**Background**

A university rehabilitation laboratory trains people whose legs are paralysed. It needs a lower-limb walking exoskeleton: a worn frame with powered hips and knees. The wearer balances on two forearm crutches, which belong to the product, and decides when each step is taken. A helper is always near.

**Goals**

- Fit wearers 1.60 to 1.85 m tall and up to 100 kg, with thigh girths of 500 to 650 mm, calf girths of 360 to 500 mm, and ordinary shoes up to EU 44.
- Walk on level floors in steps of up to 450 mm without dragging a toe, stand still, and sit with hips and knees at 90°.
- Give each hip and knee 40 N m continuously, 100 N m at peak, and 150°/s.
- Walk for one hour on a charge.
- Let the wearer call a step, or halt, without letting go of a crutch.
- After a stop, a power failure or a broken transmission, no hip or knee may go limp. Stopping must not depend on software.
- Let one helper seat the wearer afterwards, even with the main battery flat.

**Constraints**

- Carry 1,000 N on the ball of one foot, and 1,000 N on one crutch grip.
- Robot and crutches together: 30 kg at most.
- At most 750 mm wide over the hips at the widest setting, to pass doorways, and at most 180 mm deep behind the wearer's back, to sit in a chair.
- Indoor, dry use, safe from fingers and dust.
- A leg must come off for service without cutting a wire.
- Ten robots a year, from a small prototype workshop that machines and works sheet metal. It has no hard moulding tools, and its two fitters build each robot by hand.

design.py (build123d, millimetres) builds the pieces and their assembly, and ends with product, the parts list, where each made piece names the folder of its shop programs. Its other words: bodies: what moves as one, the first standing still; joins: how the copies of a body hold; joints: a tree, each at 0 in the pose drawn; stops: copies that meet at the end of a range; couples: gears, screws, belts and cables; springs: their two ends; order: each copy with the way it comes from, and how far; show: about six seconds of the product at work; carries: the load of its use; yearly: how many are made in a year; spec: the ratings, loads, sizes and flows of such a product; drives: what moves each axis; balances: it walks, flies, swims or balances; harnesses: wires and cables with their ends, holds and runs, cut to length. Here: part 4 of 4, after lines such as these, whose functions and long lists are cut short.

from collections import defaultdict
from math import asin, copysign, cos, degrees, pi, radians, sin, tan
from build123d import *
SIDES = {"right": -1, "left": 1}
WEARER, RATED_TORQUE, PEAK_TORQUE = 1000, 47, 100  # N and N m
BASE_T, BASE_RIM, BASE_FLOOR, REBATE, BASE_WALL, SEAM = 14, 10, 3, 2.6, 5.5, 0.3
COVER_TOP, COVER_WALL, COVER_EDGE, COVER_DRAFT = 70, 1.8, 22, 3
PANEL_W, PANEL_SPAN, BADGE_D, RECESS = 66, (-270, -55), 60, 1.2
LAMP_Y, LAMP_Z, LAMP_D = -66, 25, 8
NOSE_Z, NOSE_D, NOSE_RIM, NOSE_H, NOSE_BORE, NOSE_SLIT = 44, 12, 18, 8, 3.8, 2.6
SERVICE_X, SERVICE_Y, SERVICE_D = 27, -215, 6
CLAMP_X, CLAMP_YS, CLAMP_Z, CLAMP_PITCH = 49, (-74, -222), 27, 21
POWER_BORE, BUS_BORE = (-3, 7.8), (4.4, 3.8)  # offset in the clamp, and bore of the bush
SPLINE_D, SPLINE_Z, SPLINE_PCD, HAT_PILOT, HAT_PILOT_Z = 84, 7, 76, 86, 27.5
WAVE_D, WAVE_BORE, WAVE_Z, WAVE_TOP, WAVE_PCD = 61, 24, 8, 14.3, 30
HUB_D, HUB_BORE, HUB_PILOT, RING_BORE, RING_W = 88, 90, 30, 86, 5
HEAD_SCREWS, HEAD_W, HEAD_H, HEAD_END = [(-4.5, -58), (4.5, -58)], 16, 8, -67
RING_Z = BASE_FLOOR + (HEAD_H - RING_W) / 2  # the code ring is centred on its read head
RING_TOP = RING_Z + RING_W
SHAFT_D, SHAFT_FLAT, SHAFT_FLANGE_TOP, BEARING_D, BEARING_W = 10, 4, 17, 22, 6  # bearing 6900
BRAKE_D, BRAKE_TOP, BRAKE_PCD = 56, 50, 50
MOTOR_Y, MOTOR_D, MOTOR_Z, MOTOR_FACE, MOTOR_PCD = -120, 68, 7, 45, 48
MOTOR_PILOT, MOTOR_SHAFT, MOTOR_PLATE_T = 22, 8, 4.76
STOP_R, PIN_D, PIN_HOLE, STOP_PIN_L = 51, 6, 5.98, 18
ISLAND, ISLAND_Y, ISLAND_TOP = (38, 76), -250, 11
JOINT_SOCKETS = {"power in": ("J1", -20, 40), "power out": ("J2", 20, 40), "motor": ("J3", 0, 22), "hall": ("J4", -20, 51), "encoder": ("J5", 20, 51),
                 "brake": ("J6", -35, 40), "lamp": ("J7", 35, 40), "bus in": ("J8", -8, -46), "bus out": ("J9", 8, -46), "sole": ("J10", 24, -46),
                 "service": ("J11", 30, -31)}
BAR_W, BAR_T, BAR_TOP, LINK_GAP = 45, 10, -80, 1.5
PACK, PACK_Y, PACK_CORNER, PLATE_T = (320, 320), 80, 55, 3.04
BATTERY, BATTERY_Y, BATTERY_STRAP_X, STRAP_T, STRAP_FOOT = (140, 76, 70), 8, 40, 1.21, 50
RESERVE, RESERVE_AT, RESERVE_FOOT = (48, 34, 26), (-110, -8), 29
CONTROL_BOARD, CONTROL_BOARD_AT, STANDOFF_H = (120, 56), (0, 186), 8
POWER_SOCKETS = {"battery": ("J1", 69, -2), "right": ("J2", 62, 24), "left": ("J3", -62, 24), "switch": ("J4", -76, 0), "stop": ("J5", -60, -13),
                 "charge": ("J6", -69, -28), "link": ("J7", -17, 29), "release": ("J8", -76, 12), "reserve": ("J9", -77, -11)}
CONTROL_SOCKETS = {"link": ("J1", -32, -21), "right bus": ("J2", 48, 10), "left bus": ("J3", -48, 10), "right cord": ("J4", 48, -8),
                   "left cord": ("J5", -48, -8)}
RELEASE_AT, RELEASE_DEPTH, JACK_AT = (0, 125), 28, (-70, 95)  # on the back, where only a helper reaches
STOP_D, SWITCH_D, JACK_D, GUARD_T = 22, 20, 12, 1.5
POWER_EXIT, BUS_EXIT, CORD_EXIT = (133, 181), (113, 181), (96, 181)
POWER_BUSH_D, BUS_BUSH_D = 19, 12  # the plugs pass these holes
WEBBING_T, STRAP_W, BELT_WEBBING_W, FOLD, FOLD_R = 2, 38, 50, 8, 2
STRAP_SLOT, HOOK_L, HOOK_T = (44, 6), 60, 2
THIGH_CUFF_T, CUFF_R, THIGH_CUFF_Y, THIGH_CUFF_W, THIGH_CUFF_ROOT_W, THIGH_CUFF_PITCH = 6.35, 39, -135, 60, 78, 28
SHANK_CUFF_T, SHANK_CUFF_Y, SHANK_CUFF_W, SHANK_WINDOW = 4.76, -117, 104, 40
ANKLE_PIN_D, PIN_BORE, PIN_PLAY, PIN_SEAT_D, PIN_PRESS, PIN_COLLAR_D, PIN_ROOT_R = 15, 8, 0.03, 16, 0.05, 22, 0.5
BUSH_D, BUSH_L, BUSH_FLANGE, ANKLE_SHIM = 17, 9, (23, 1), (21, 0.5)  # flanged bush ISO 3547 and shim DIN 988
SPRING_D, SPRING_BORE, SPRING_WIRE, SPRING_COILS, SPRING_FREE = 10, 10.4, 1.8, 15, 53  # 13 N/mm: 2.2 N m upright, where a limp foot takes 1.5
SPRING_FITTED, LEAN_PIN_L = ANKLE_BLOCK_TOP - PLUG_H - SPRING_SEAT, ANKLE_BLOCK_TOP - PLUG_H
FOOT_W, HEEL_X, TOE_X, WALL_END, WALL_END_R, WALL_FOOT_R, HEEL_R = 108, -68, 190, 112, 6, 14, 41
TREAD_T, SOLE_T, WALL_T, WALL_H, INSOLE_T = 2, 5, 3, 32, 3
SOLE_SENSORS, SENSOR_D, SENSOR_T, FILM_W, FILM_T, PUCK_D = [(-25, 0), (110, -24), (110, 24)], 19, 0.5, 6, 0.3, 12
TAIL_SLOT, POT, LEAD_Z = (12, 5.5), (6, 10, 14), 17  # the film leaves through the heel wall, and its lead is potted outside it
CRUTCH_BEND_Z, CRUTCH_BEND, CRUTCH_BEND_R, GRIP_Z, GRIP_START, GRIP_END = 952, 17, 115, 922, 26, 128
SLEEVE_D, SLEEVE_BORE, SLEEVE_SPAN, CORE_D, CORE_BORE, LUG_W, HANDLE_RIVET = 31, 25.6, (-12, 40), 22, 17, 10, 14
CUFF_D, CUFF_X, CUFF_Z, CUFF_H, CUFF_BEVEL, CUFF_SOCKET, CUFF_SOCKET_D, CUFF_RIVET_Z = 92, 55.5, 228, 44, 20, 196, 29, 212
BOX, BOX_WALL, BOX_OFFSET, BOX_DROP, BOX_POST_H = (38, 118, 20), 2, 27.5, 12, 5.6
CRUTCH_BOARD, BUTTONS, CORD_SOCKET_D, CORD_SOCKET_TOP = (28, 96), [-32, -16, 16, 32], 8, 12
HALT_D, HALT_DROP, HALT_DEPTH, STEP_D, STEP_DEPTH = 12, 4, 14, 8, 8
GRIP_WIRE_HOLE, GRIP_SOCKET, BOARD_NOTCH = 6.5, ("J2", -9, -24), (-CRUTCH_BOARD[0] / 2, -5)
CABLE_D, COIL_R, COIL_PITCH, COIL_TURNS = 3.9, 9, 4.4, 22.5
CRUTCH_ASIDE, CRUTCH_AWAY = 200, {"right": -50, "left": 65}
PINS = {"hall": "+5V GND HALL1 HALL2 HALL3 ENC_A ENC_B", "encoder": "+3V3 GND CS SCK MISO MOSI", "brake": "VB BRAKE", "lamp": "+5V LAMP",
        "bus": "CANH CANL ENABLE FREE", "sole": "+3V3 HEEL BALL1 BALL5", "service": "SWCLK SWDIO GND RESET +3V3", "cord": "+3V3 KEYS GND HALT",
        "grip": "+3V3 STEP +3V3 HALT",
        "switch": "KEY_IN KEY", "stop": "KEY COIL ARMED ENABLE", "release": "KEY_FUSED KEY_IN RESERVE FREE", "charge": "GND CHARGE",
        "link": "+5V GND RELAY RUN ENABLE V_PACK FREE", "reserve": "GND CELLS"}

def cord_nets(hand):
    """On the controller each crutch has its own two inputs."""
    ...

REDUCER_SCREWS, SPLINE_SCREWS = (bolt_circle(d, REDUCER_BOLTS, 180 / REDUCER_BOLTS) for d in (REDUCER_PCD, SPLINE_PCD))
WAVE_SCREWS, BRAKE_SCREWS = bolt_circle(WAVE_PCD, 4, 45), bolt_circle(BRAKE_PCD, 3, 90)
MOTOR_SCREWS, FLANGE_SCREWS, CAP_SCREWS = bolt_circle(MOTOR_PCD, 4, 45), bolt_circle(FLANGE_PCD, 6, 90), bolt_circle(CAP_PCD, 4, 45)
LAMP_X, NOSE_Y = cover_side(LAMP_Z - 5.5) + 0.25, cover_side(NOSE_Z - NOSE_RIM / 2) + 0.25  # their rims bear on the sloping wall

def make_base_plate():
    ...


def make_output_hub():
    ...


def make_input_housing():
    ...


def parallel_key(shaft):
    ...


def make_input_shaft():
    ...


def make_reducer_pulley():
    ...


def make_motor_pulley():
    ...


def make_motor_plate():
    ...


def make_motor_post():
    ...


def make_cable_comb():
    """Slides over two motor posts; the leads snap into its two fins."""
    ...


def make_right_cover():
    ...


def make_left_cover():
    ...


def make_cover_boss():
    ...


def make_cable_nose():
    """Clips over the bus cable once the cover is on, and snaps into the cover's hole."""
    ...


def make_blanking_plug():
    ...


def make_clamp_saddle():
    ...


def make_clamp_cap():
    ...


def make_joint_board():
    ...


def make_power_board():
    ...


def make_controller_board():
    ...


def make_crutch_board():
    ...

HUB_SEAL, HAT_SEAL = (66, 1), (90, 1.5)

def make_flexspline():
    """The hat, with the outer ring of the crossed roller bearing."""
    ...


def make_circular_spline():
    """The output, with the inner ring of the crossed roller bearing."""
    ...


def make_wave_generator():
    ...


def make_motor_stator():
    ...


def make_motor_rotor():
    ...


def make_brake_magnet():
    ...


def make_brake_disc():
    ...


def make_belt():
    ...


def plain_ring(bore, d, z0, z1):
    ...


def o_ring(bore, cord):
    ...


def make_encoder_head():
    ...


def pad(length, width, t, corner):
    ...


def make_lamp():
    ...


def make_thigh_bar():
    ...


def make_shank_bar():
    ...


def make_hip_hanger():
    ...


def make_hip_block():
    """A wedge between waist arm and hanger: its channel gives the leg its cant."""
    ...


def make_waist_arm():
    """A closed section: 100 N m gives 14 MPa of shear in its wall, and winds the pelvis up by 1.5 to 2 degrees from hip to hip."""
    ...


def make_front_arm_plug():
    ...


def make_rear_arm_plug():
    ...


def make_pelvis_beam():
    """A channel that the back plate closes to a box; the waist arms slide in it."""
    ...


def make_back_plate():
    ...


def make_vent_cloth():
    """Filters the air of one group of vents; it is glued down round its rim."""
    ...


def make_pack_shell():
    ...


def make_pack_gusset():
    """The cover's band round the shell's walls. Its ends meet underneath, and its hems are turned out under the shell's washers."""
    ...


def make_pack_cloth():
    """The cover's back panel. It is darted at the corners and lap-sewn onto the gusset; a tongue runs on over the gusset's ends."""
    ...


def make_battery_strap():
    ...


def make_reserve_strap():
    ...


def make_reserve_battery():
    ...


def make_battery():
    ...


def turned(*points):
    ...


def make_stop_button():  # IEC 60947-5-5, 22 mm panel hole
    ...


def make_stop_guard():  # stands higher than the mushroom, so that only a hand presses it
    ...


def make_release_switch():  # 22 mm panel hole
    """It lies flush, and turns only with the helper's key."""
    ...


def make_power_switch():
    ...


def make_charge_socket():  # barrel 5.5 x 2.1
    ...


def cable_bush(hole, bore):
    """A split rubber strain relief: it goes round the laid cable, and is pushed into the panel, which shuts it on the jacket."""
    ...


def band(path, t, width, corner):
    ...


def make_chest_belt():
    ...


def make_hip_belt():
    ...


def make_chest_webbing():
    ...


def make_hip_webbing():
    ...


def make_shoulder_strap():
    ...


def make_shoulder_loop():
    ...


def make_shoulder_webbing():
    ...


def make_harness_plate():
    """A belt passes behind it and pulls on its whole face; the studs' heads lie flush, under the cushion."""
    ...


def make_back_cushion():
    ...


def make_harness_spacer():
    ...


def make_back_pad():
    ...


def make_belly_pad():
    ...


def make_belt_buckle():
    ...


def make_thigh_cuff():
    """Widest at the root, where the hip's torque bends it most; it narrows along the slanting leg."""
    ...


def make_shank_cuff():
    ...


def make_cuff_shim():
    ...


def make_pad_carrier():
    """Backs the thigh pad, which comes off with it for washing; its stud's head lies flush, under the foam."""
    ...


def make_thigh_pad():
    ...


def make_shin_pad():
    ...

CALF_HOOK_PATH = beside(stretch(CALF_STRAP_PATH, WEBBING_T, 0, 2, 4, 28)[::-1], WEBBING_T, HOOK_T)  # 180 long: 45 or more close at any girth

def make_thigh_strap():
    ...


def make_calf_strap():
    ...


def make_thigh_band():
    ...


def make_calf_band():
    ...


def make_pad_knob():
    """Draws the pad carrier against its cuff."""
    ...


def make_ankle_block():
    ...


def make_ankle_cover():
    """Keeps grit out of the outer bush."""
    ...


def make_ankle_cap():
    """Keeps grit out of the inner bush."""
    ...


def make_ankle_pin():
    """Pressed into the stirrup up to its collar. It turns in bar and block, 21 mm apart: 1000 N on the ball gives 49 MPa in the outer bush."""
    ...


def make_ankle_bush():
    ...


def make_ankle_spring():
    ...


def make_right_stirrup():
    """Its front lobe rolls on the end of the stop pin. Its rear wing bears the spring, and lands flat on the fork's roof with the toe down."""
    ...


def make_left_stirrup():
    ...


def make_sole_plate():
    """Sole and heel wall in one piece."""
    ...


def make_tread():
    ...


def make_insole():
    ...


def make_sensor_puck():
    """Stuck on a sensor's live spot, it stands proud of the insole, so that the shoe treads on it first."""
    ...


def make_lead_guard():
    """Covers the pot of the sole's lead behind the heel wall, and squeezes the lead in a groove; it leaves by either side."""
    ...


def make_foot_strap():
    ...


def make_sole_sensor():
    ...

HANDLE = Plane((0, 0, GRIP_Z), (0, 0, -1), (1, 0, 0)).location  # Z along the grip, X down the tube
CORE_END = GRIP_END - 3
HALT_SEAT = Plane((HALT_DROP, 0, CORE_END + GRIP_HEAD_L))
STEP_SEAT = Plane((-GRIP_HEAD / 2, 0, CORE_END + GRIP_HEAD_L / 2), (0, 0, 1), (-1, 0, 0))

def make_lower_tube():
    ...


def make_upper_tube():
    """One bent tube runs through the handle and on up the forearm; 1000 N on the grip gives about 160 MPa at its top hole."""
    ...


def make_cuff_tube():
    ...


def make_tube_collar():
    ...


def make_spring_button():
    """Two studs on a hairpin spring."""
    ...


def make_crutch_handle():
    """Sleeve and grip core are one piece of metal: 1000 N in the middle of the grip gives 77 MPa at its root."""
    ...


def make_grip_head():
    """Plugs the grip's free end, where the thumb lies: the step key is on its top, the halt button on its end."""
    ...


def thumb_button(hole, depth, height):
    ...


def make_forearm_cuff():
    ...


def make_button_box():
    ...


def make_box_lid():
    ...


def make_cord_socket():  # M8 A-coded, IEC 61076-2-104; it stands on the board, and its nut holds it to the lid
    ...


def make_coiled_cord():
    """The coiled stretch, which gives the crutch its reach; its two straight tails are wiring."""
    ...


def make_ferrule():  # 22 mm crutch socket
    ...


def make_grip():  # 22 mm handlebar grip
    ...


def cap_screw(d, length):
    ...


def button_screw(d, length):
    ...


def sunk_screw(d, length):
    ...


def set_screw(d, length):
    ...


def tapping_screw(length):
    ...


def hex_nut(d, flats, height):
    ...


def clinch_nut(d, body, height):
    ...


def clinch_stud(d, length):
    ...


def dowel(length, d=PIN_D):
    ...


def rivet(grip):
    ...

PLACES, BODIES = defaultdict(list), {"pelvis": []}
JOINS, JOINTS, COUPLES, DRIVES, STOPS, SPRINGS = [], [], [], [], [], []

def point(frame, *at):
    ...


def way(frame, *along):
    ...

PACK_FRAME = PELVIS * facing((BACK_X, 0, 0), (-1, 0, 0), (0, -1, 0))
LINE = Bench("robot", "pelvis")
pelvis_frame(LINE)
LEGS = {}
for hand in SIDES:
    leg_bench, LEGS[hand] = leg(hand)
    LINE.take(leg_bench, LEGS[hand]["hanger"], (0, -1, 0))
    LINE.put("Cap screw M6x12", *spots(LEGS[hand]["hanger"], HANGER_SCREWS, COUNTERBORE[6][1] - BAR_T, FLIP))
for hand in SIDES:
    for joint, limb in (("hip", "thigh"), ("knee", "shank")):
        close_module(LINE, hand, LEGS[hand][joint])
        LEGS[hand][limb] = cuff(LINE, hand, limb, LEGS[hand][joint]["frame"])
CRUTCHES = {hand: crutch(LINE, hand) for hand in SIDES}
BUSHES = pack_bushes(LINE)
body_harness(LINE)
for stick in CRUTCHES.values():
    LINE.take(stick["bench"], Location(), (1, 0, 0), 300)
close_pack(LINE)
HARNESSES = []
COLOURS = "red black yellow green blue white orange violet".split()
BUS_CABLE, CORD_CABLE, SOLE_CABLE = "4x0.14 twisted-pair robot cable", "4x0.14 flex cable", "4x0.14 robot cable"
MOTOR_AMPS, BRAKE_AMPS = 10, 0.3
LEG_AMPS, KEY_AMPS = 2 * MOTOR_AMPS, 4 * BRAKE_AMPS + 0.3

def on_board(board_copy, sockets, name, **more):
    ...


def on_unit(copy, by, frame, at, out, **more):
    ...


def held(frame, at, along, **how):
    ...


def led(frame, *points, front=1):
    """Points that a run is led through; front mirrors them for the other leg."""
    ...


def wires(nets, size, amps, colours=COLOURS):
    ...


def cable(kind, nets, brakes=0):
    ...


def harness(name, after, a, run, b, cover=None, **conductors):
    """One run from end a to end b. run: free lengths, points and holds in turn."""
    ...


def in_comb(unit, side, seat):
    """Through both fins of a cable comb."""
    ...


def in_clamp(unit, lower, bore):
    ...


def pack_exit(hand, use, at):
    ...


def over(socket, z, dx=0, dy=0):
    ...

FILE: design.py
def module_wiring(unit):
    name, frame, front, node, cover = (unit[k] for k in ("name", "frame", "front", "board", "cover"))
    plug = lambda socket, **more: on_board(node, JOINT_SOCKETS, socket, **more)
    motor, brake = frame * Pos(0, MOTOR_Y, 40), frame * Pos(0, 0, 42) * Rot(0, 0, -30)
    harness(f"{name} motor", node, on_unit(unit["motor"], "lead", motor, (0, -MOTOR_D / 2, 0), (0, -1, 0), row=way(frame, -1, 0, 0), pitch=3), [40], plug("motor"),
            wires=wires("W V U", "AWG18 silicone", MOTOR_AMPS))
    harness(f"{name} hall", node, on_unit(unit["motor"], "lead", motor * Rot(0, 0, -30), (0, -MOTOR_D / 2, 0), (0, -1, 0)), [45], plug("hall"),
            wires=wires(PINS["hall"], "AWG28", 0.05))
    harness(f"{name} encoder", node, on_unit(unit["head"], "lead", frame, (0, HEAD_END + 3, BASE_FLOOR + HEAD_H), (0, 0, 1)),
            [68, *led(frame, (14, -70, 18), (36, -85, 17)), *in_comb(unit, 1, "encoder"), 70, *led(frame, (38, -160, 32), over("encoder", 36, 3, 3))],
            plug("encoder"), wires=wires(PINS["encoder"], "AWG28", 0.03))
    harness(f"{name} brake", node, on_unit(unit["brake"], "lead", brake, (0, -BRAKE_D / 2, 0), (0, -1, 0)),
            [85, *led(frame, (-32, -60, 42)), *in_comb(unit, -1, "brake"), 65, *led(frame, over("brake", 38, -1, 8))],
            plug("brake"), "twisted", wires=wires(PINS["brake"], "AWG26", BRAKE_AMPS))
    taped = lambda y: held(frame, (front * 28, y, COVER_TOP - RECESS - COVER_WALL - 1.4), (0, -1, 0), by="tape", on=unit["shell"])
    harness(f"{name} lamp", node, on_unit(unit["lamp"], "lead", frame, (front * (LAMP_X - 14), LAMP_Y, LAMP_Z), (-front, 0, 0)),
            [78, *led(frame, (36, -64, 32), (29, -68, 57), front=front), taped(-90), 65, taped(-155), 115, *led(frame, (0, -205, 62), over("lamp", 48, 0, -6))],
            plug("lamp"), "twisted", wires=wires(PINS["lamp"], "AWG26", 0.01))
    tip = {"by": "open", "body": unit["body"], "at": point(frame, front * 4, -316, COVER_TOP + 16), "out": way(frame, 0, 1, 0)}
    harness(f"{name} service", node, plug("service", fitted_in_place=True),
            [125, *led(frame, over("service", 38), (0, -245, 54)), *led(frame, (SERVICE_X - 4, SERVICE_Y - 4, 54), front=front),
             held(frame, (front * SERVICE_X, SERVICE_Y, COVER_TOP - 1), (0, 0, 1), by="glue", on=unit["shell"], after=cover),
             120, *led(frame, (SERVICE_X - 4, SERVICE_Y - 14, COVER_TOP + 11), (10, -270, COVER_TOP + 16), front=front)],
            tip, wires=wires(PINS["service"], "AWG26", 0.02, ("white", "orange", "grey", "white", "red")))


def down_to(unit, socket):
    """Down the module's front channel to a socket of the board."""
    frame, front = unit["frame"], unit["front"]
    length, arch = (115, 54) if socket == "power in" else (170, 46)
    return [*in_comb(unit, front, socket), length, *led(frame, (42, -168, arch - 10), front=front), *led(frame, over(socket, arch, 6 * front, 8))]


def feed(unit, socket, bore, length):
    """From the upper clamp across the module, between reducer and motor."""
    y = CLAMP_YS[0] + bore[0]
    return [in_clamp(unit, False, bore), length, *led(unit["frame"], (0, y, CLAMP_Z), (30, y - 2, CLAMP_Z + bore[0]), front=unit["front"]), *down_to(unit, socket)]


def leg_wiring(hand):
    hip, knee, foot = (LEGS[hand][k] for k in ("hip", "knee", "foot"))
    thigh, shin, front = hip["frame"], knee["frame"], hip["front"]
    plug = lambda unit, socket, **more: on_board(unit["board"], JOINT_SOCKETS, socket, **more)
    either = "both bus sockets are wired alike"

    # The loops stand out behind hip and knee, with the length that the whole range takes
    harness(f"{hand} hip power", hip["saddles"][0], on_board("Power board-1", POWER_SOCKETS, hand),
            [148, *led(PACK_FRAME, (72, 142, 66), (122, 174, 50), front=front), pack_exit(hand, "power", POWER_EXIT),
             525, *led(thigh, (-125, 178, -10), (-105, 130, 60), (-150, 10, 55), (-115, -70, 32), front=front), *feed(hip, "power in", POWER_BORE, 110)],
            plug(hip, "power in"), "sleeve", wires=wires(f"GND VM_{hand.upper()}>VM", "AWG14 silicone", LEG_AMPS, ("black", "red")))
    harness(f"{hand} hip bus", hip["saddles"][0], on_board("Controller board-1", CONTROL_SOCKETS, f"{hand} bus", keyed=either),
            [125, *led(PACK_FRAME, (60, 194, 38), (105, 182, 34), front=front), pack_exit(hand, "bus", BUS_EXIT),
             355, *led(thigh, (-115, 178, -35), (-65, 180, 40), (-10, 125, 56), front=front),
             held(thigh, (0, NOSE_Y + NOSE_H / 2, NOSE_Z), (0, -1, 0), by=hip["nose"], after=hip["nose"]),
             180, *led(thigh, (14, 36, 44), (40, 10, 44), (44, -50, 42), front=front), *down_to(hip, "bus in")],
            plug(hip, "bus in", keyed=either), cables=cable(BUS_CABLE, PINS["bus"], brakes=2))
    harness(f"{hand} knee power", hip["saddles"][0], plug(hip, "power out"),
            [115, *led(thigh, over("power out", 52, -4, -10)), *led(thigh, (0, -220, 42), (-26, -225, 28), front=front), in_clamp(hip, True, POWER_BORE),
             385, *led(thigh, (-90, -245, 5), (-100, -370, -70), (-90, -490, 0), front=front), *feed(knee, "power in", POWER_BORE, 110)],
            plug(knee, "power in"), "sleeve", wires=wires("GND VM", "AWG14 silicone", MOTOR_AMPS, ("black", "red")))
    harness(f"{hand} knee bus", hip["saddles"][0], plug(hip, "bus out", keyed=either),
            [115, *led(thigh, over("bus out", 42, 0, 10)), *led(thigh, (-4, -232, 34), (-26, -218, 27), front=front), in_clamp(hip, True, BUS_BORE),
             390, *led(thigh, (-105, -232, 27), (-160, -360, 27), (-105, -486, 27), front=front), *feed(knee, "bus in", BUS_BORE, 115)],
            plug(knee, "bus in", keyed=either), cables=cable(BUS_CABLE, PINS["bus"], brakes=1))

    # The sole's cable runs down behind the shank bar, with slack for its longest setting
    edge = lambda y, half: held(shin, (-front * (half + CABLE_D / 2 + 0.1), y, -BAR_T / 2), (0, -1, 0), tie=foot["bar"])
    heel = lambda y: (HEEL_X - POT[0] / 2, -front * y, LEAD_Z)
    tail = on_unit(foot["film"], "lead", foot["frame"], heel(POT[1] / 2), (0, -front, 0))
    gripped = held(foot["frame"], heel(POT[1] / 2 + 6), (0, front, 0), by=foot["guard"])
    harness(f"{hand} sole", knee["saddles"][0], plug(knee, "sole"),
            [120, *led(shin, over("sole", 42, -2, 10)), *led(shin, (-4, -230, 34), (-26, -218, 27), front=front), in_clamp(knee, True, BUS_BORE),
             205, *led(shin, (-86, -214, 18), (-72, -238, -6), (-32, -275, -5), front=front), edge(-315, BAR_W / 2),
             215, *led(shin, (-42, -400, -4), front=front), point(foot["frame"], HEEL_X + 2, -front * 42, LEAD_Z + 12), gripped, 6],
            tail, cables=cable(SOLE_CABLE, PINS["sole"]))


def crutch_wiring(hand):
    stick, thigh, front = CRUTCHES[hand], LEGS[hand]["hip"]["frame"], -SIDES[hand]
    upper, lower = (on_unit(stick["coil"], "lead", stick["hang"], at, (0, -1, 0)) for at in ((COIL_R, 0, 0), (-COIL_R, 0, COIL_PITCH * COIL_TURNS)))
    plug = on_unit(stick["socket"], "M8 4", stick["seat"], (0, 0, BOX[2] + CORD_SOCKET_TOP), (0, 0, 1), exit=way(stick["seat"], -front, 0, 0))
    harness(f"{hand} cord, crutch end", "@" + stick["bench"].name, plug, [230, *led(thigh, (150, -16, 108), (56, -62, 88), front=front)], upper,
            cables=cable(CORD_CABLE, PINS["cord"]))
    harness(f"{hand} cord, pack end", stick["coil"], lower,
            [510, *led(thigh, (-78, -100, 94), (-95, 20, 74), (-92, 130, 52), (-98, 176, 15), (-115, 182, -45), front=front), pack_exit(hand, "cord", CORD_EXIT),
             100, *led(PACK_FRAME, (92, 176, 30), (60, 176, 34), front=front)],
            on_board("Controller board-1", CONTROL_SOCKETS, f"{hand} cord", keyed="each cord reaches only its own side"),
            cables=cable(CORD_CABLE, cord_nets(hand)))


def grip_wiring(hand):
    """From the thumb buttons through grip, tube and box floor, and round the board's edge to its socket."""
    stick = CRUTCHES[hand]
    grip, (notch_x, notch_y) = stick["frame"] * HANDLE, BOARD_NOTCH
    ends = {name: on_unit(stick[name], "solder", grip * seat.location, (0, 0, -depth), (0, 0, -1), row=way(grip * seat.location, 0, 1, 0), pitch=3)
            for name, seat, depth in (("halt", HALT_SEAT, HALT_DEPTH), ("step", STEP_SEAT, STEP_DEPTH))}
    ends["board"] = {"board": stick["board"], "ref": GRIP_SOCKET[0], "fitted_in_place": True}
    inside = [*led(grip, (0, 0, GRIP_START), (0, 0, 2 - BOX_OFFSET)), *led(stick["seat"], (-7, -9, 4.5), (notch_x, notch_y, 8), (-11, notch_y - 5, 13))]
    leads = zip(PINS["grip"].split(), ("step.1", "step.2", "halt.1", "halt.2"), COLOURS)
    HARNESSES.append({"name": f"{hand} grip", "after": "@" + stick["keys"].name, "ends": ends, "holds": {"fork": held(grip, (0, 0, CORE_END - 25), (0, 0, -1))},
                      "runs": [["halt", 34, "fork"], ["step", 45, "fork"], {"via": ["fork", 170, *inside, "board"], "cover": "sleeve"}],
                      "wires": [[net, lead, f"board.{k}", f"AWG28 {colour}", 0.01] for k, (net, lead, colour) in enumerate(leads, 1)]})


def pack_wiring():
    plug = lambda socket: on_board("Power board-1", POWER_SOCKETS, socket)

    def on_lid(name, depth, pitch):
        seat = PLACES[name][0]
        return on_unit(f"{name}-1", "solder", seat, (0, 0, -depth), (0, 0, -1), row=way(seat, 0, 1, 0), pitch=pitch)

    battery = on_unit("Battery-1", "XT90", PACK_FRAME, (BATTERY[0] / 2, BATTERY_Y + 20, PLATE_T + BATTERY[2] / 2), (1, 0, 0), row=way(PACK_FRAME, 0, 1, 0))
    step = "Controller board-1"
    harness("battery", step, battery, [130, *led(PACK_FRAME, (126, 44, 38), (134, 85, 24))], plug("battery"),
            wires=wires("GND BAT", "AWG10 silicone", 2 * LEG_AMPS, ("black", "red")))
    harness("link", step, plug("link"), [70, *led(PACK_FRAME, (-22, 146, 38), (-29, 160, 38))], on_board(step, CONTROL_SOCKETS, "link"),
            wires=wires(PINS["link"], "AWG24", 4 * BRAKE_AMPS))
    harness("stop", step, on_lid("Stop button", 32, 4), [140, *led(PACK_FRAME, (-88, 52, 46), (-80, 74, 58), (-62, 96, 46))], plug("stop"),
            wires=wires(PINS["stop"], "AWG22", KEY_AMPS))
    harness("switch", step, on_lid("Power switch", 20, 6), [135, *led(PACK_FRAME, (-104, 98, 54), (-90, 108, 72), (-76, 112, 50))], plug("switch"),
            wires=wires(PINS["switch"], "AWG22", KEY_AMPS))
    harness("release", step, on_lid("Release switch", RELEASE_DEPTH, 4), [150, *led(PACK_FRAME, (-6, 124, 56), (-36, 116, 56), (-62, 124, 72), (-76, 124, 52))],
            plug("release"), wires=wires(PINS["release"], "AWG22", KEY_AMPS))
    cells = on_unit("Reserve battery-1", "lead", PLACES["Reserve battery"][0], (RESERVE[0] / 2 - 5, RESERVE[1] / 2, RESERVE[2] / 2), (0, 1, 0))
    harness("reserve", step, cells, [120, *led(PACK_FRAME, (-92, 50, 16), (-86, 82, 36))], plug("reserve"), "twisted",
            wires=wires(PINS["reserve"], "AWG24", 4 * BRAKE_AMPS, ("black", "red")))
    harness("charge", step, on_lid("Charge socket", 16, 5), [145, *led(PACK_FRAME, (-62, 92, 76), (-36, 76, 62), (-62, 80, 44))], plug("charge"),
            wires=wires(PINS["charge"], "AWG20 silicone", 3, ("black", "red")))


pack_wiring()
for hand in SIDES:
    module_wiring(LEGS[hand]["hip"])
    module_wiring(LEGS[hand]["knee"])
    leg_wiring(hand)
    crutch_wiring(hand)
    grip_wiring(hand)


# ======== Assembly

def copies(name, piece):
    return [at * piece for at in PLACES[name]]


if __name__ == "__main__":
    assembly = Compound(children=[
        *copies("Base plate", make_base_plate()),  # Base plate
        *copies("Output hub", make_output_hub()),  # Output hub
        *copies("Input housing", make_input_housing()),  # Input housing
        *copies("Input shaft", make_input_shaft()),  # Input shaft
        *copies("Reducer pulley", make_reducer_pulley()),  # Reducer pulley
        *copies("Motor pulley", make_motor_pulley()),  # Motor pulley
        *copies("Motor plate", make_motor_plate()),  # Motor plate
        *copies("Motor post", make_motor_post()),  # Motor post
        *copies("Right cover", make_right_cover()),  # Right cover
        *copies("Left cover", make_left_cover()),  # Left cover
        *copies("Cover boss", make_cover_boss()),  # Cover boss
        *copies("Cable nose", make_cable_nose()),  # Cable nose
        *copies("Blanking plug", make_blanking_plug()),  # Blanking plug
        *copies("Cable comb", make_cable_comb()),  # Cable comb
        *copies("Clamp saddle", make_clamp_saddle()),  # Clamp saddle
        *copies("Clamp cap", make_clamp_cap()),  # Clamp cap
        *copies("Joint board", make_joint_board()),  # Joint board
        *copies("Power board", make_power_board()),  # Power board
        *copies("Controller board", make_controller_board()),  # Controller board
        *copies("Crutch board", make_crutch_board()),  # Crutch board
        *copies("Thigh bar", make_thigh_bar()),  # Thigh bar
        *copies("Shank bar", make_shank_bar()),  # Shank bar
        *copies("Hip hanger", make_hip_hanger()),  # Hip hanger
        *copies("Hip block", make_hip_block()),  # Hip block
        *copies("Waist arm", make_waist_arm()),  # Waist arm
        *copies("Front arm plug", make_front_arm_plug()),  # Front arm plug
        *copies("Rear arm plug", make_rear_arm_plug()),  # Rear arm plug
        *copies("Pelvis beam", make_pelvis_beam()),  # Pelvis beam
        *copies("Back plate", make_back_plate()),  # Back plate
        *copies("Pack shell", make_pack_shell()),  # Pack shell
        *copies("Pack cloth", make_pack_cloth()),  # Pack cloth
        *copies("Pack gusset", make_pack_gusset()),  # Pack gusset
        *copies("Vent cloth", make_vent_cloth()),  # Vent cloth
        *copies("Battery strap", make_battery_strap()),  # Battery strap
        *copies("Reserve strap", make_reserve_strap()),  # Reserve strap
        *copies("Chest belt", make_chest_belt()),  # Chest belt
        *copies("Chest webbing", make_chest_webbing()),  # Chest webbing
        *copies("Hip belt", make_hip_belt()),  # Hip belt
        *copies("Hip webbing", make_hip_webbing()),  # Hip webbing
        *copies("Shoulder strap", make_shoulder_strap()),  # Shoulder strap
        *copies("Shoulder loop", make_shoulder_loop()),  # Shoulder loop
        *copies("Shoulder webbing", make_shoulder_webbing()),  # Shoulder webbing
        *copies("Back cushion", make_back_cushion()),  # Back cushion
        *copies("Harness plate", make_harness_plate()),  # Harness plate
        *copies("Harness spacer", make_harness_spacer()),  # Harness spacer
        *copies("Back pad", make_back_pad()),  # Back pad
        *copies("Belly pad", make_belly_pad()),  # Belly pad
        *copies("Thigh cuff", make_thigh_cuff()),  # Thigh cuff
        *copies("Shank cuff", make_shank_cuff()),  # Shank cuff
        *copies("Cuff shim", make_cuff_shim()),  # Cuff shim
        *copies("Pad carrier", make_pad_carrier()),  # Pad carrier
        *copies("Thigh pad", make_thigh_pad()),  # Thigh pad
        *copies("Shin pad", make_shin_pad()),  # Shin pad
        *copies("Thigh strap", make_thigh_strap()),  # Thigh strap
        *copies("Calf strap", make_calf_strap()),  # Calf strap
        *copies("Thigh band", make_thigh_band()),  # Thigh band
        *copies("Calf band", make_calf_band()),  # Calf band
        *copies("Pad knob", make_pad_knob()),  # Pad knob
        *copies("Ankle block", make_ankle_block()),  # Ankle block
        *copies("Ankle cover", make_ankle_cover()),  # Ankle cover
        *copies("Ankle cap", make_ankle_cap()),  # Ankle cap
        *copies("Ankle pin", make_ankle_pin()),  # Ankle pin
        *copies("Ankle spring", make_ankle_spring()),  # Ankle spring
        *copies("Right stirrup", make_right_stirrup()),  # Right stirrup
        *copies("Left stirrup", make_left_stirrup()),  # Left stirrup
        *copies("Sole plate", make_sole_plate()),  # Sole plate
        *copies("Tread", make_tread()),  # Tread
        *copies("Insole", make_insole()),  # Insole
        *copies("Sensor puck", make_sensor_puck()),  # Sensor puck
        *copies("Lead guard", make_lead_guard()),  # Lead guard
        *copies("Foot strap", make_foot_strap()),  # Foot strap
        *copies("Lower tube", make_lower_tube()),  # Lower tube
        *copies("Upper tube", make_upper_tube()),  # Upper tube
        *copies("Cuff tube", make_cuff_tube()),  # Cuff tube
        *copies("Tube collar", make_tube_collar()),  # Tube collar
        *copies("Crutch handle", make_crutch_handle()),  # Crutch handle
        *copies("Grip head", make_grip_head()),  # Grip head
        *copies("Forearm cuff", make_forearm_cuff()),  # Forearm cuff
        *copies("Button box", make_button_box()),  # Button box
        *copies("Box lid", make_box_lid()),  # Box lid
        *copies("Flexspline", make_flexspline()),  # Flexspline
        *copies("Circular spline", make_circular_spline()),  # Circular spline
        *copies("Wave generator", make_wave_generator()),  # Wave generator
        *copies("Motor stator", make_motor_stator()),  # Motor stator
        *copies("Motor rotor", make_motor_rotor()),  # Motor rotor
        *copies("Brake magnet", make_brake_magnet()),  # Brake magnet
        *copies("Brake disc", make_brake_disc()),  # Brake disc
        *copies("Belt", make_belt()),  # Belt
        *copies("Encoder head", make_encoder_head()),  # Encoder head
        *copies("Encoder ring", plain_ring(RING_BORE + 0.1, HUB_BORE - 1, RING_Z, RING_TOP)),  # Encoder ring
        *copies("Bearing outer ring", plain_ring(13.9, BEARING_D, 0, BEARING_W)),  # Bearing outer ring
        *copies("Bearing inner ring", plain_ring(SHAFT_D, 13.8, 0, BEARING_W)),  # Bearing inner ring
        *copies("Shaft seal", turned((12, 0), (19.15, 0), (19.15, 3), (17, 3), (17, 1), (14, 1), (13, 2.5), (12, 2.5))),  # Shaft seal
        *copies("Hub seal", o_ring(*HUB_SEAL)),  # Hub seal
        *copies("Hat seal", o_ring(*HAT_SEAL)),  # Hat seal
        *copies("Thermal pad", pad(ISLAND[0] - 2, 26, BASE_T - ISLAND_TOP, 2)),  # Thermal pad
        *copies("Lamp", make_lamp()),  # Lamp
        *copies("Battery", make_battery()),  # Battery
        *copies("Reserve battery", make_reserve_battery()),  # Reserve battery
        *copies("Stop button", make_stop_button()),  # Stop button
        *copies("Stop button nut", hex_nut(STOP_D, 27, 3)),  # Stop button nut
        *copies("Stop guard", make_stop_guard()),  # Stop guard
        *copies("Power switch", make_power_switch()),  # Power switch
        *copies("Power switch nut", hex_nut(SWITCH_D, 24, 3)),  # Power switch nut
        *copies("Release switch", make_release_switch()),  # Release switch
        *copies("Release switch nut", hex_nut(STOP_D, 27, 3)),  # Release switch nut
        *copies("Charge socket", make_charge_socket()),  # Charge socket
        *copies("Charge socket nut", hex_nut(JACK_D, 15, 3)),  # Charge socket nut
        *copies("Large cable bush", cable_bush(POWER_BUSH_D, POWER_BORE[1])),  # Large cable bush
        *copies("Small cable bush", cable_bush(BUS_BUSH_D, BUS_BORE[1])),  # Small cable bush
        *copies("Belt buckle", make_belt_buckle()),  # Belt buckle
        *copies("Hook tape", pad(HOOK_L, STRAP_W, HOOK_T, 3)),  # Hook tape
        *copies("Long hook tape", band(CALF_HOOK_PATH, HOOK_T, STRAP_W, 3)),  # Long hook tape
        *copies("Sole sensor", make_sole_sensor()),  # Sole sensor
        *copies("Coiled cord", make_coiled_cord()),  # Coiled cord
        *copies("Cord socket", make_cord_socket()),  # Cord socket
        *copies("Cord socket nut", hex_nut(CORD_SOCKET_D, 11, 2)),  # Cord socket nut
        *copies("Ferrule", make_ferrule()),  # Ferrule
        *copies("Grip", make_grip()),  # Grip
        *copies("Halt button", thumb_button(HALT_D, HALT_DEPTH, 5)),  # Halt button
        *copies("Step key", thumb_button(STEP_D, STEP_DEPTH, 2)),  # Step key
        *copies("Spring button", make_spring_button()),  # Spring button
        *copies("Stop pin", dowel(STOP_PIN_L)),  # Stop pin
        *copies("Guide pin", dowel(14)),  # Guide pin
        *copies("Motor key", parallel_key(MOTOR_SHAFT)),  # Motor key
        *copies("Input key", parallel_key(SHAFT_D)),  # Input key
        *copies("Ankle dowel", dowel(STOP_PIN_L)),  # Ankle dowel
        *copies("Ankle bush", make_ankle_bush()),  # Ankle bush
        *copies("Ankle shim", plain_ring(ANKLE_PIN_D + 0.1, ANKLE_SHIM[0], 0, ANKLE_SHIM[1])),  # Ankle shim
        *copies("Lean stop pin", dowel(LEAN_PIN_L, SPRING_D)),  # Lean stop pin
        *copies("Insert M3", plain_ring(3, 4, -5, 0)),  # Insert M3
        *copies("Standoff", plain_ring(3, 4.2, 0, STANDOFF_H)),  # Standoff
        *copies("Lock nut M4", hex_nut(4, 7, 5)),  # Lock nut M4
        *copies("Clinch nut M3", clinch_nut(3, 6.3, 1.5)),  # Clinch nut M3
        *copies("Clinch nut M4", clinch_nut(4, 7.9, 2)),  # Clinch nut M4
        *copies("Clinch stud M4", clinch_stud(4, 30)),  # Clinch stud M4
        *copies("Clinch stud M5", clinch_stud(5, 15)),  # Clinch stud M5
        *copies("Washer M3", plain_ring(3.2, 7, 0, 0.5)),  # Washer M3
        *copies("Washer M6", plain_ring(6.4, 12, 0, 1.6)),  # Washer M6
        *copies("Large washer M4", plain_ring(4.3, 12, 0, 1)),  # Large washer M4
        *copies("Strap rivet", rivet(SHANK_CUFF_T + WEBBING_T + 1)),  # Strap rivet
        *copies("Long strap rivet", rivet(THIGH_CUFF_T + WEBBING_T + 1)),  # Long strap rivet
        *copies("Cuff rivet", rivet(CUFF_SOCKET_D)),  # Cuff rivet
        *copies("Handle rivet", rivet(SLEEVE_D)),  # Handle rivet
        *copies("Tapping screw long", tapping_screw(9.5)),  # Tapping screw long
        *copies("Tapping screw short", tapping_screw(8)),  # Tapping screw short
        *copies("Button screw M3x8", button_screw(3, 8)),  # Button screw M3x8
        *copies("Button screw M3x10", button_screw(3, 10)),  # Button screw M3x10
        *copies("Button screw M3x20", button_screw(3, 20)),  # Button screw M3x20
        *copies("Button screw M4x6", button_screw(4, 6)),  # Button screw M4x6
        *copies("Button screw M4x10", button_screw(4, 10)),  # Button screw M4x10
        *copies("Button screw M5x12", button_screw(5, 12)),  # Button screw M5x12
        *copies("Button screw M6x20", button_screw(6, 20)),  # Button screw M6x20
        *copies("Button screw M6x35", button_screw(6, 35)),  # Button screw M6x35
        *copies("Cap screw M3x16", cap_screw(3, 16)),  # Cap screw M3x16
        *copies("Cap screw M3x25", cap_screw(3, 25)),  # Cap screw M3x25
        *copies("Cap screw M4x12", cap_screw(4, 12)),  # Cap screw M4x12
        *copies("Cap screw M4x30", cap_screw(4, 30)),  # Cap screw M4x30
        *copies("Cap screw M5x16", cap_screw(5, 16)),  # Cap screw M5x16
        *copies("Cap screw M5x45", cap_screw(5, 45)),  # Cap screw M5x45
        *copies("Cap screw M6x12", cap_screw(6, 12)),  # Cap screw M6x12
        *copies("Knee stop screw", cap_screw(6, 10)),  # Knee stop screw
        *copies("Set screw M3x6", set_screw(3, 6)),  # Set screw M3x6
        *copies("Set screw M12x12", set_screw(12, 12)),  # Set screw M12x12
        *copies("Sunk screw M3x10", sunk_screw(3, 10)),  # Sunk screw M3x10
        *copies("Sunk screw M5x16", sunk_screw(5, 16)),  # Sunk screw M5x16
    ])


ANODISED, RED, GREY, CLOTH = "aluminium", "#7a1620 paint", "#626366 plastic", "black fabric"
REDUCER = "strain wave reducer SHD-25-100-2SH with crossed roller bearing, 47 N m"
MOTOR = "flat brushless motor 68 mm, 24 V 200 W, 0.54 N m, with keyed shaft, Hall sensors and encoder"
BRAKE = "spring-applied brake 56 x 14, 24 V 6 W, 1.3 N m"


def made(folder, material, finish):
    return {"folder": folder, "material": material, "finish": finish}


def unit(name, finish, grams, threads=None, **more):
    return {"bought": name, "finish": finish, "grams": grams, **({"threads": threads} if threads else {}), **more}


def tapped(points, d, z0, z1):
    return [{"male": False, "d": d, "pitch": {3: 0.5, 4: 0.7}[d], "from": [x, y, z0], "to": [x, y, z1]} for x, y in points]


def panel_thread(d, male):
    return [{"male": male, "d": d, "pitch": 1, "from": [0, 0, 0], "to": [0, 0, -10 if male else 3]}]


def stride(swing, stance):
    """One step: the swinging leg lifts and reaches out while the other pushes back."""
    poses = [((32, 62, 0), (2, 6, -2)), ((36, 6, -16), (-6, 2, 0))]
    return [{"move": {f"{hand} {joint}": angle for hand, angles in zip((swing, stance), pose) for joint, angle in zip(("hip", "knee", "ankle"), angles)}, "seconds": 0.7}
            for pose in poses]


def use_loads(hand):
    """The wearer's whole weight on the ball of one foot and on one grip, and a drive's peak torque on its cuff."""
    limbs, stick, foot = LEGS[hand], CRUTCHES[hand], LEGS[hand]["foot"]
    loads = [{"on": foot["sole"], "newtons": WEARER, "way": way(foot["frame"], 0, 0, 1), "at": point(foot["frame"], SOLE_SENSORS[-1][0], 0, TREAD_T)},
             {"on": stick["grip"], "newtons": WEARER, "way": way(stick["frame"], 0, 0, -1), "at": point(stick["frame"], (GRIP_START + GRIP_END) / 2, 0, GRIP_Z)}]
    for hook, y in ((limbs["thigh"], THIGH_CUFF_Y), (limbs["shank"], SHANK_CUFF_Y)):
        loads.append({"on": hook["hook"], "newtons": round(1000 * PEAK_TORQUE / -y), "way": way(hook["seat"], 1, 0, 0), "at": point(hook["seat"], *hook["front"])})
    return loads


product = {
    "name": "AIDER lower-limb walking exoskeleton",
    "yearly": 10,
    "pieces": {
        "Base plate": made("base_plate", "aluminium 7075-T6", ANODISED),
        "Output hub": made("output_hub", "aluminium 7075-T6", ANODISED),
        "Input housing": made("input_housing", "aluminium 7075-T6", ANODISED),
        "Input shaft": made("input_shaft", "stainless steel 303", "stainless steel"),
        "Reducer pulley": made("reducer_pulley", "aluminium 6061-T6", ANODISED),
        "Motor pulley": made("motor_pulley", "aluminium 6061-T6", ANODISED),
        "Motor plate": made("motor_plate", "aluminium 6061-T6", ANODISED),
        "Motor post": made("motor_post", "aluminium 6061-T6", ANODISED),
        "Right cover": made("right_cover", "ABS", RED),
        "Left cover": made("left_cover", "ABS", RED),
        "Cover boss": made("cover_boss", "ABS", "white plastic"),
        "Cable nose": made("cable_nose", "PA12", RED),
        "Blanking plug": made("blanking_plug", "PA12", RED),
        "Cable comb": made("cable_comb", "PA12", "black plastic"),
        "Clamp saddle": made("clamp_saddle", "PA12", "black plastic"),
        "Clamp cap": made("clamp_cap", "PA12", "black plastic"),
        "Joint board": made("joint_board", "FR4", "green"),
        "Power board": made("power_board", "FR4", "green"),
        "Controller board": made("controller_board", "FR4", "green"),
        "Crutch board": made("crutch_board", "FR4", "green"),
        "Thigh bar": made("thigh_bar", "aluminium 7075-T6", ANODISED),
        "Shank bar": made("shank_bar", "aluminium 7075-T6", ANODISED),
        "Hip hanger": made("hip_hanger", "aluminium 7075-T6", ANODISED),
        "Hip block": made("hip_block", "aluminium 6061-T6", ANODISED),
        "Waist arm": made("waist_arm", "aluminium 6063-T6", ANODISED),
        "Front arm plug": made("front_arm_plug", "aluminium 6061-T6", ANODISED),
        "Rear arm plug": made("rear_arm_plug", "aluminium 6061-T6", ANODISED),
        "Pelvis beam": made("pelvis_beam", "aluminium 6061-T6", ANODISED),
        "Back plate": made("back_plate", "aluminium 6061-T6", "black paint"),
        "Pack shell": made("pack_shell", "ABS", "black plastic"),
        "Pack cloth": made("pack_cloth", "fabric", CLOTH),
        "Pack gusset": made("pack_gusset", "fabric", CLOTH),
        "Vent cloth": made("vent_cloth", "fabric", CLOTH),
        "Battery strap": made("battery_strap", "aluminium 5052-H32", ANODISED),
        "Reserve strap": made("reserve_strap", "aluminium 5052-H32", ANODISED),
        "Chest belt": made("chest_belt", "fabric", CLOTH),
        "Chest webbing": made("chest_webbing", "fabric", CLOTH),
        "Hip belt": made("hip_belt", "fabric", CLOTH),
        "Hip webbing": made("hip_webbing", "fabric", CLOTH),
        "Shoulder strap": made("shoulder_strap", "fabric", CLOTH),
        "Shoulder loop": made("shoulder_loop", "fabric", CLOTH),
        "Shoulder webbing": made("shoulder_webbing", "fabric", CLOTH),
        "Back cushion": made("back_cushion", "foam", "black foam"),
        "Harness plate": made("harness_plate", "aluminium 6061-T6", ANODISED),
        "Harness spacer": made("harness_spacer", "aluminium 6061-T6", ANODISED),
        "Back pad": made("back_pad", "fabric", CLOTH),
        "Belly pad": made("belly_pad", "fabric", CLOTH),
        "Thigh cuff": made("thigh_cuff", "aluminium 7075-T6", ANODISED),
        "Shank cuff": made("shank_cuff", "aluminium 7075-T6", ANODISED),
        "Cuff shim": made("cuff_shim", "aluminium 6061-T6", ANODISED),
        "Pad carrier": made("pad_carrier", "aluminium 5052-H32", ANODISED),
        "Thigh pad": made("thigh_pad", "foam", "black foam"),
        "Shin pad": made("shin_pad", "foam", "black foam"),
        "Thigh strap": made("thigh_strap", "fabric", CLOTH),
        "Calf strap": made("calf_strap", "fabric", CLOTH),
        "Thigh band": made("thigh_band", "foam", "black foam"),
        "Calf band": made("calf_band", "foam", "black foam"),

        "Pad knob": made("pad_knob", "aluminium 6061-T6", ANODISED),
        "Ankle block": made("ankle_block", "aluminium 7075-T6", ANODISED),
        "Ankle cover": made("ankle_cover", "aluminium 6061-T6", ANODISED),
        "Ankle cap": made("ankle_cap", "aluminium 6061-T6", ANODISED),
        "Ankle pin": made("ankle_pin", "stainless steel 420", "stainless steel"),
        "Ankle spring": made("ankle_spring", "spring steel", "steel"),
        "Right stirrup": made("right_stirrup", "wear steel 450 HB", "blackened steel"),
        "Left stirrup": made("left_stirrup", "wear steel 450 HB", "blackened steel"),
        "Sole plate": made("sole_plate", "aluminium 7075-T6", ANODISED),
        "Tread": made("tread", "rubber NR", "black rubber"),
        "Insole": made("insole", "rubber EPDM", "black rubber"),
        "Sensor puck": made("sensor_puck", "rubber EPDM", "black rubber"),
        "Lead guard": made("lead_guard", "PA12", GREY),
        "Foot strap": made("foot_strap", "fabric", CLOTH),
        "Lower tube": made("lower_tube", "aluminium 6061-T6", ANODISED),
        "Upper tube": made("upper_tube", "aluminium 6061-T6", ANODISED),
        "Cuff tube": made("cuff_tube", "aluminium 6061-T6", ANODISED),
        "Tube collar": made("tube_collar", "ABS", GREY),
        "Crutch handle": made("crutch_handle", "aluminium 6061-T6", "#626366 paint"),
        "Grip head": made("grip_head", "PA12", "#303032 plastic"),
        "Forearm cuff": made("forearm_cuff", "PA12", GREY),
        "Button box": made("button_box", "PA12", "white plastic"),
        "Box lid": made("box_lid", "PA12", "white plastic"),
        "Flexspline": unit(REDUCER, "steel", 520),
        "Circular spline": unit(REDUCER, "steel", 300, tapped(SPLINE_SCREWS, 4, SPLINE_Z, SPLINE_Z + 9)),
        "Wave generator": unit(REDUCER, "steel", 90, tapped(WAVE_SCREWS, 3, WAVE_TOP, WAVE_Z)),
        "Motor stator": unit(MOTOR, "black paint", 240, tapped(MOTOR_SCREWS, 4, MOTOR_FACE, MOTOR_FACE - 7)),
        "Motor rotor": unit(MOTOR, "steel", 130),
        "Brake magnet": unit(BRAKE, "blackened steel", 105),
        "Brake disc": unit(BRAKE, "steel", 15),
        "Belt": unit("toothed belt HTD 350-5M-9", "black rubber", 12, material="rubber CR"),
        "Encoder head": unit("absolute magnetic encoder read head, SPI, 3.3 V 30 mA", "black plastic", 6),
        "Encoder ring": unit("magnetic code ring 86 x 89 x 5", "blackened steel", 12),
        "Bearing outer ring": {"bought": "BEARING 6900"},
        "Bearing inner ring": {"bought": "BEARING 6900"},
        "Shaft seal": unit("radial lip seal 12 x 19 x 3", "black rubber", 1, material="rubber NBR"),
        "Hub seal": {"bought": "ORING 66x1"},
        "Hat seal": {"bought": "ORING 90x1.5"},
        "Thermal pad": unit("self-adhesive thermal gap pad 36 x 26 x 3", "light blue plastic", 7, material="rubber"),
        "Lamp": unit("yellow LED panel lamp 8 mm, 5 V 10 mA, with leads", "#d8c030 plastic", 3),
        "Battery": unit("lithium-ion battery 7S4P 25.2 V 11.6 Ah 45 A (100 A for 10 s) with protection board, thermistor and XT90 socket", "dark blue plastic", 1450),
        "Reserve battery": unit("lithium-polymer battery 7S 25.9 V 0.3 Ah 3 A in a hard case, with protection board, thermistor and lead", "dark blue plastic", 70),
        "Stop button": unit("emergency stop switch 22 mm, latching, 2 NC, 30 V 3 A", "red plastic", 35, panel_thread(STOP_D, True)),
        "Stop button nut": unit("panel nut M22x1", "black plastic", 2, panel_thread(STOP_D, False)),
        "Stop guard": unit("guard collar for 22 mm mushroom head", "yellow plastic", 12),
        "Power switch": unit("latching push switch 20 mm, 30 V 3 A", "black plastic", 12, panel_thread(SWITCH_D, True)),
        "Power switch nut": unit("panel nut M20x1", "black plastic", 2, panel_thread(SWITCH_D, False)),
        "Release switch": unit("flush key switch 22 mm, off-on, key free only at off, 1 NC + 1 NO, 30 V 3 A", "steel", 40, panel_thread(STOP_D, True)),
        "Release switch nut": unit("panel nut M22x1", "black plastic", 2, panel_thread(STOP_D, False)),
        "Charge socket": unit("DC panel socket 5.5 x 2.1, M12, 30 V 7 A", "black plastic", 6, panel_thread(JACK_D, True)),
        "Charge socket nut": unit("panel nut M12x1", "black plastic", 1, panel_thread(JACK_D, False)),
        "Large cable bush": unit("split strain relief grommet 8 mm, for 19 mm hole", "black rubber", 2.5, material="rubber EPDM"),
        "Small cable bush": unit("split strain relief grommet 4 mm, for 12 mm hole", "black rubber", 1, material="rubber EPDM"),
        "Belt buckle": unit("side-release buckle clip with two ladder locks, for 50 mm webbing, 1200 N", "black plastic", 30),
        "Hook tape": unit("moulded hook tape 38 x 60, 15 N/cm2 in shear", CLOTH, 1.5, material="fabric"),
        "Long hook tape": unit("moulded hook tape 38 x 180, 15 N/cm2 in shear", CLOTH, 4.5, material="fabric"),
        "Sole sensor": unit("sensor film with three force-sensing resistors, 0.5 mm thick, and potted lead", "dark grey plastic", 6, material="PET", flexible=True),
        "Coiled cord": unit("coiled cable 4 x 0.14, PUR, with straight tails", "black rubber", 22),
        "Cord socket": unit("M8 panel socket, 4 pins, for a circuit board, 30 V 3 A", "steel", 6,
                            [{"male": True, "d": CORD_SOCKET_D, "pitch": 1, "from": [0, 0, 0], "to": [0, 0, CORD_SOCKET_TOP]}]),
        "Cord socket nut": unit("panel nut M8x1", "steel", 1, [{"male": False, "d": CORD_SOCKET_D, "pitch": 1, "from": [0, 0, 0], "to": [0, 0, 2]}]),
        "Ferrule": unit("crutch ferrule 22 mm", "#303032 plastic", 45, material="rubber NR"),
        "Grip": unit("rubber hand grip 22 x 100, open at both ends", "#303032 plastic", 50, material="rubber EPDM"),
        "Halt button": unit("snap-in push button 12 mm, raised, 1 NC, 30 V 0.1 A, solder lugs", "red plastic", 4),
        "Step key": unit("snap-in push button 8 mm, flush, 1 NO, 30 V 0.1 A, solder lugs", "black plastic", 2),
        "Spring button": unit("double-ended spring button clip 6 mm", "steel", 5, material="spring steel", flexible=True),
        "Stop pin": unit("hardened dowel pin 6 m6 x 18, ISO 8734", "steel", 4, material="bearing steel 100Cr6"),
        "Guide pin": {"bought": "ISO2338 6x14"},
        "Motor key": unit("parallel key 2 x 2 x 10, DIN 6885 A", "steel", 0.3, material="steel C45"),
        "Input key": unit("parallel key 3 x 3 x 10, DIN 6885 A", "steel", 0.7, material="steel C45"),
        "Ankle dowel": unit("hardened dowel pin 6 m6 x 18, ISO 8734", "steel", 4, material="bearing steel 100Cr6"),
        "Ankle bush": unit("PTFE-lined steel flanged bush 15 x 17 x 9, ISO 3547, 140 MPa oscillating", "steel", 5),
        "Ankle shim": unit("shim ring 15 x 21 x 0.5, DIN 988", "steel", 0.7),
        "Lean stop pin": unit("hardened dowel pin 10 m6 x 40, ISO 8734", "steel", 24.5, material="bearing steel 100Cr6"),
        "Insert M3": {"bought": "INSERT M3x5"},
        "Standoff": {"bought": "STANDOFF M3x8"},
        "Lock nut M4": {"bought": "ISO10511 M4"},
        "Clinch nut M3": {"bought": "CLINCH M3"},
        "Clinch nut M4": {"bought": "CLINCH M4"},
        "Clinch stud M4": {"bought": "STUD M4x30"},
        "Clinch stud M5": {"bought": "STUD M5x15"},
        "Washer M3": {"bought": "ISO7089 M3"},
        "Washer M6": {"bought": "ISO7089 M6"},
        "Large washer M4": unit("large washer M4, DIN 9021", "blackened steel", 1),
        "Strap rivet": {"bought": "RIVET 4x7.76"},
        "Long strap rivet": {"bought": "RIVET 4x9.35"},
        "Cuff rivet": {"bought": "RIVET 4x29"},
        "Handle rivet": {"bought": "RIVET 4x31"},
        "Tapping screw long": {"bought": "TAPPING 2.9x9.5"},
        "Tapping screw short": {"bought": "TAPPING 2.9x8"},
        "Button screw M3x8": {"bought": "ISO7380 M3x8"},
        "Button screw M3x10": {"bought": "ISO7380 M3x10"},
        "Button screw M3x20": {"bought": "ISO7380 M3x20"},
        "Button screw M4x6": {"bought": "ISO7380 M4x6"},
        "Button screw M4x10": {"bought": "ISO7380 M4x10"},
        "Button screw M5x12": {"bought": "ISO7380 M5x12"},
        "Button screw M6x20": {"bought": "ISO7380 M6x20"},
        "Button screw M6x35": {"bought": "ISO7380 M6x35"},
        "Cap screw M3x16": {"bought": "ISO4762 M3x16"},
        "Cap screw M3x25": {"bought": "ISO4762 M3x25"},
        "Cap screw M4x12": {"bought": "ISO4762 M4x12"},
        "Cap screw M4x30": {"bought": "ISO4762 M4x30"},
        "Cap screw M5x16": {"bought": "ISO4762 M5x16"},
        "Cap screw M5x45": {"bought": "ISO4762 M5x45"},
        "Cap screw M6x12": {"bought": "ISO4762 M6x12"},
        "Knee stop screw": {"bought": "ISO4762 M6x10"},
        "Set screw M3x6": {"bought": "ISO4026 M3x6"},
        "Set screw M12x12": {"bought": "ISO4026 M12x12"},
        "Sunk screw M3x10": {"bought": "ISO10642 M3x10"},
        "Sunk screw M5x16": {"bought": "ISO10642 M5x16"},
    },
    "bodies": BODIES,
    "joins": JOINS,
    "joints": JOINTS,
    "stops": STOPS,
    "couples": COUPLES,
    "springs": SPRINGS,
    "drives": DRIVES,
    "harnesses": HARNESSES,
    "order": LINE.steps,
    "balances": True,  # it walks, but the wearer keeps the balance, with the crutches
    "show": [{"move": {f"{hand} crutch": CRUTCH_ASIDE for hand in SIDES}, "seconds": 0.8},
             *stride("right", "left"), *stride("left", "right"),
             {"move": {"right hip": 68, "right knee": 85, "right ankle": 0, "left hip": 0, "left knee": 0, "left ankle": 0}, "seconds": 1},
             {"move": {"right hip": 0, "right knee": 0, "right ankle": 0}, "seconds": 1.2}],
    "carries": [{"on": ["Insole-1", "Insole-2"], "newtons": WEARER}],
    "spec": {"grams": 22400, "volts": 25.2, "loads": use_loads("right")},
}
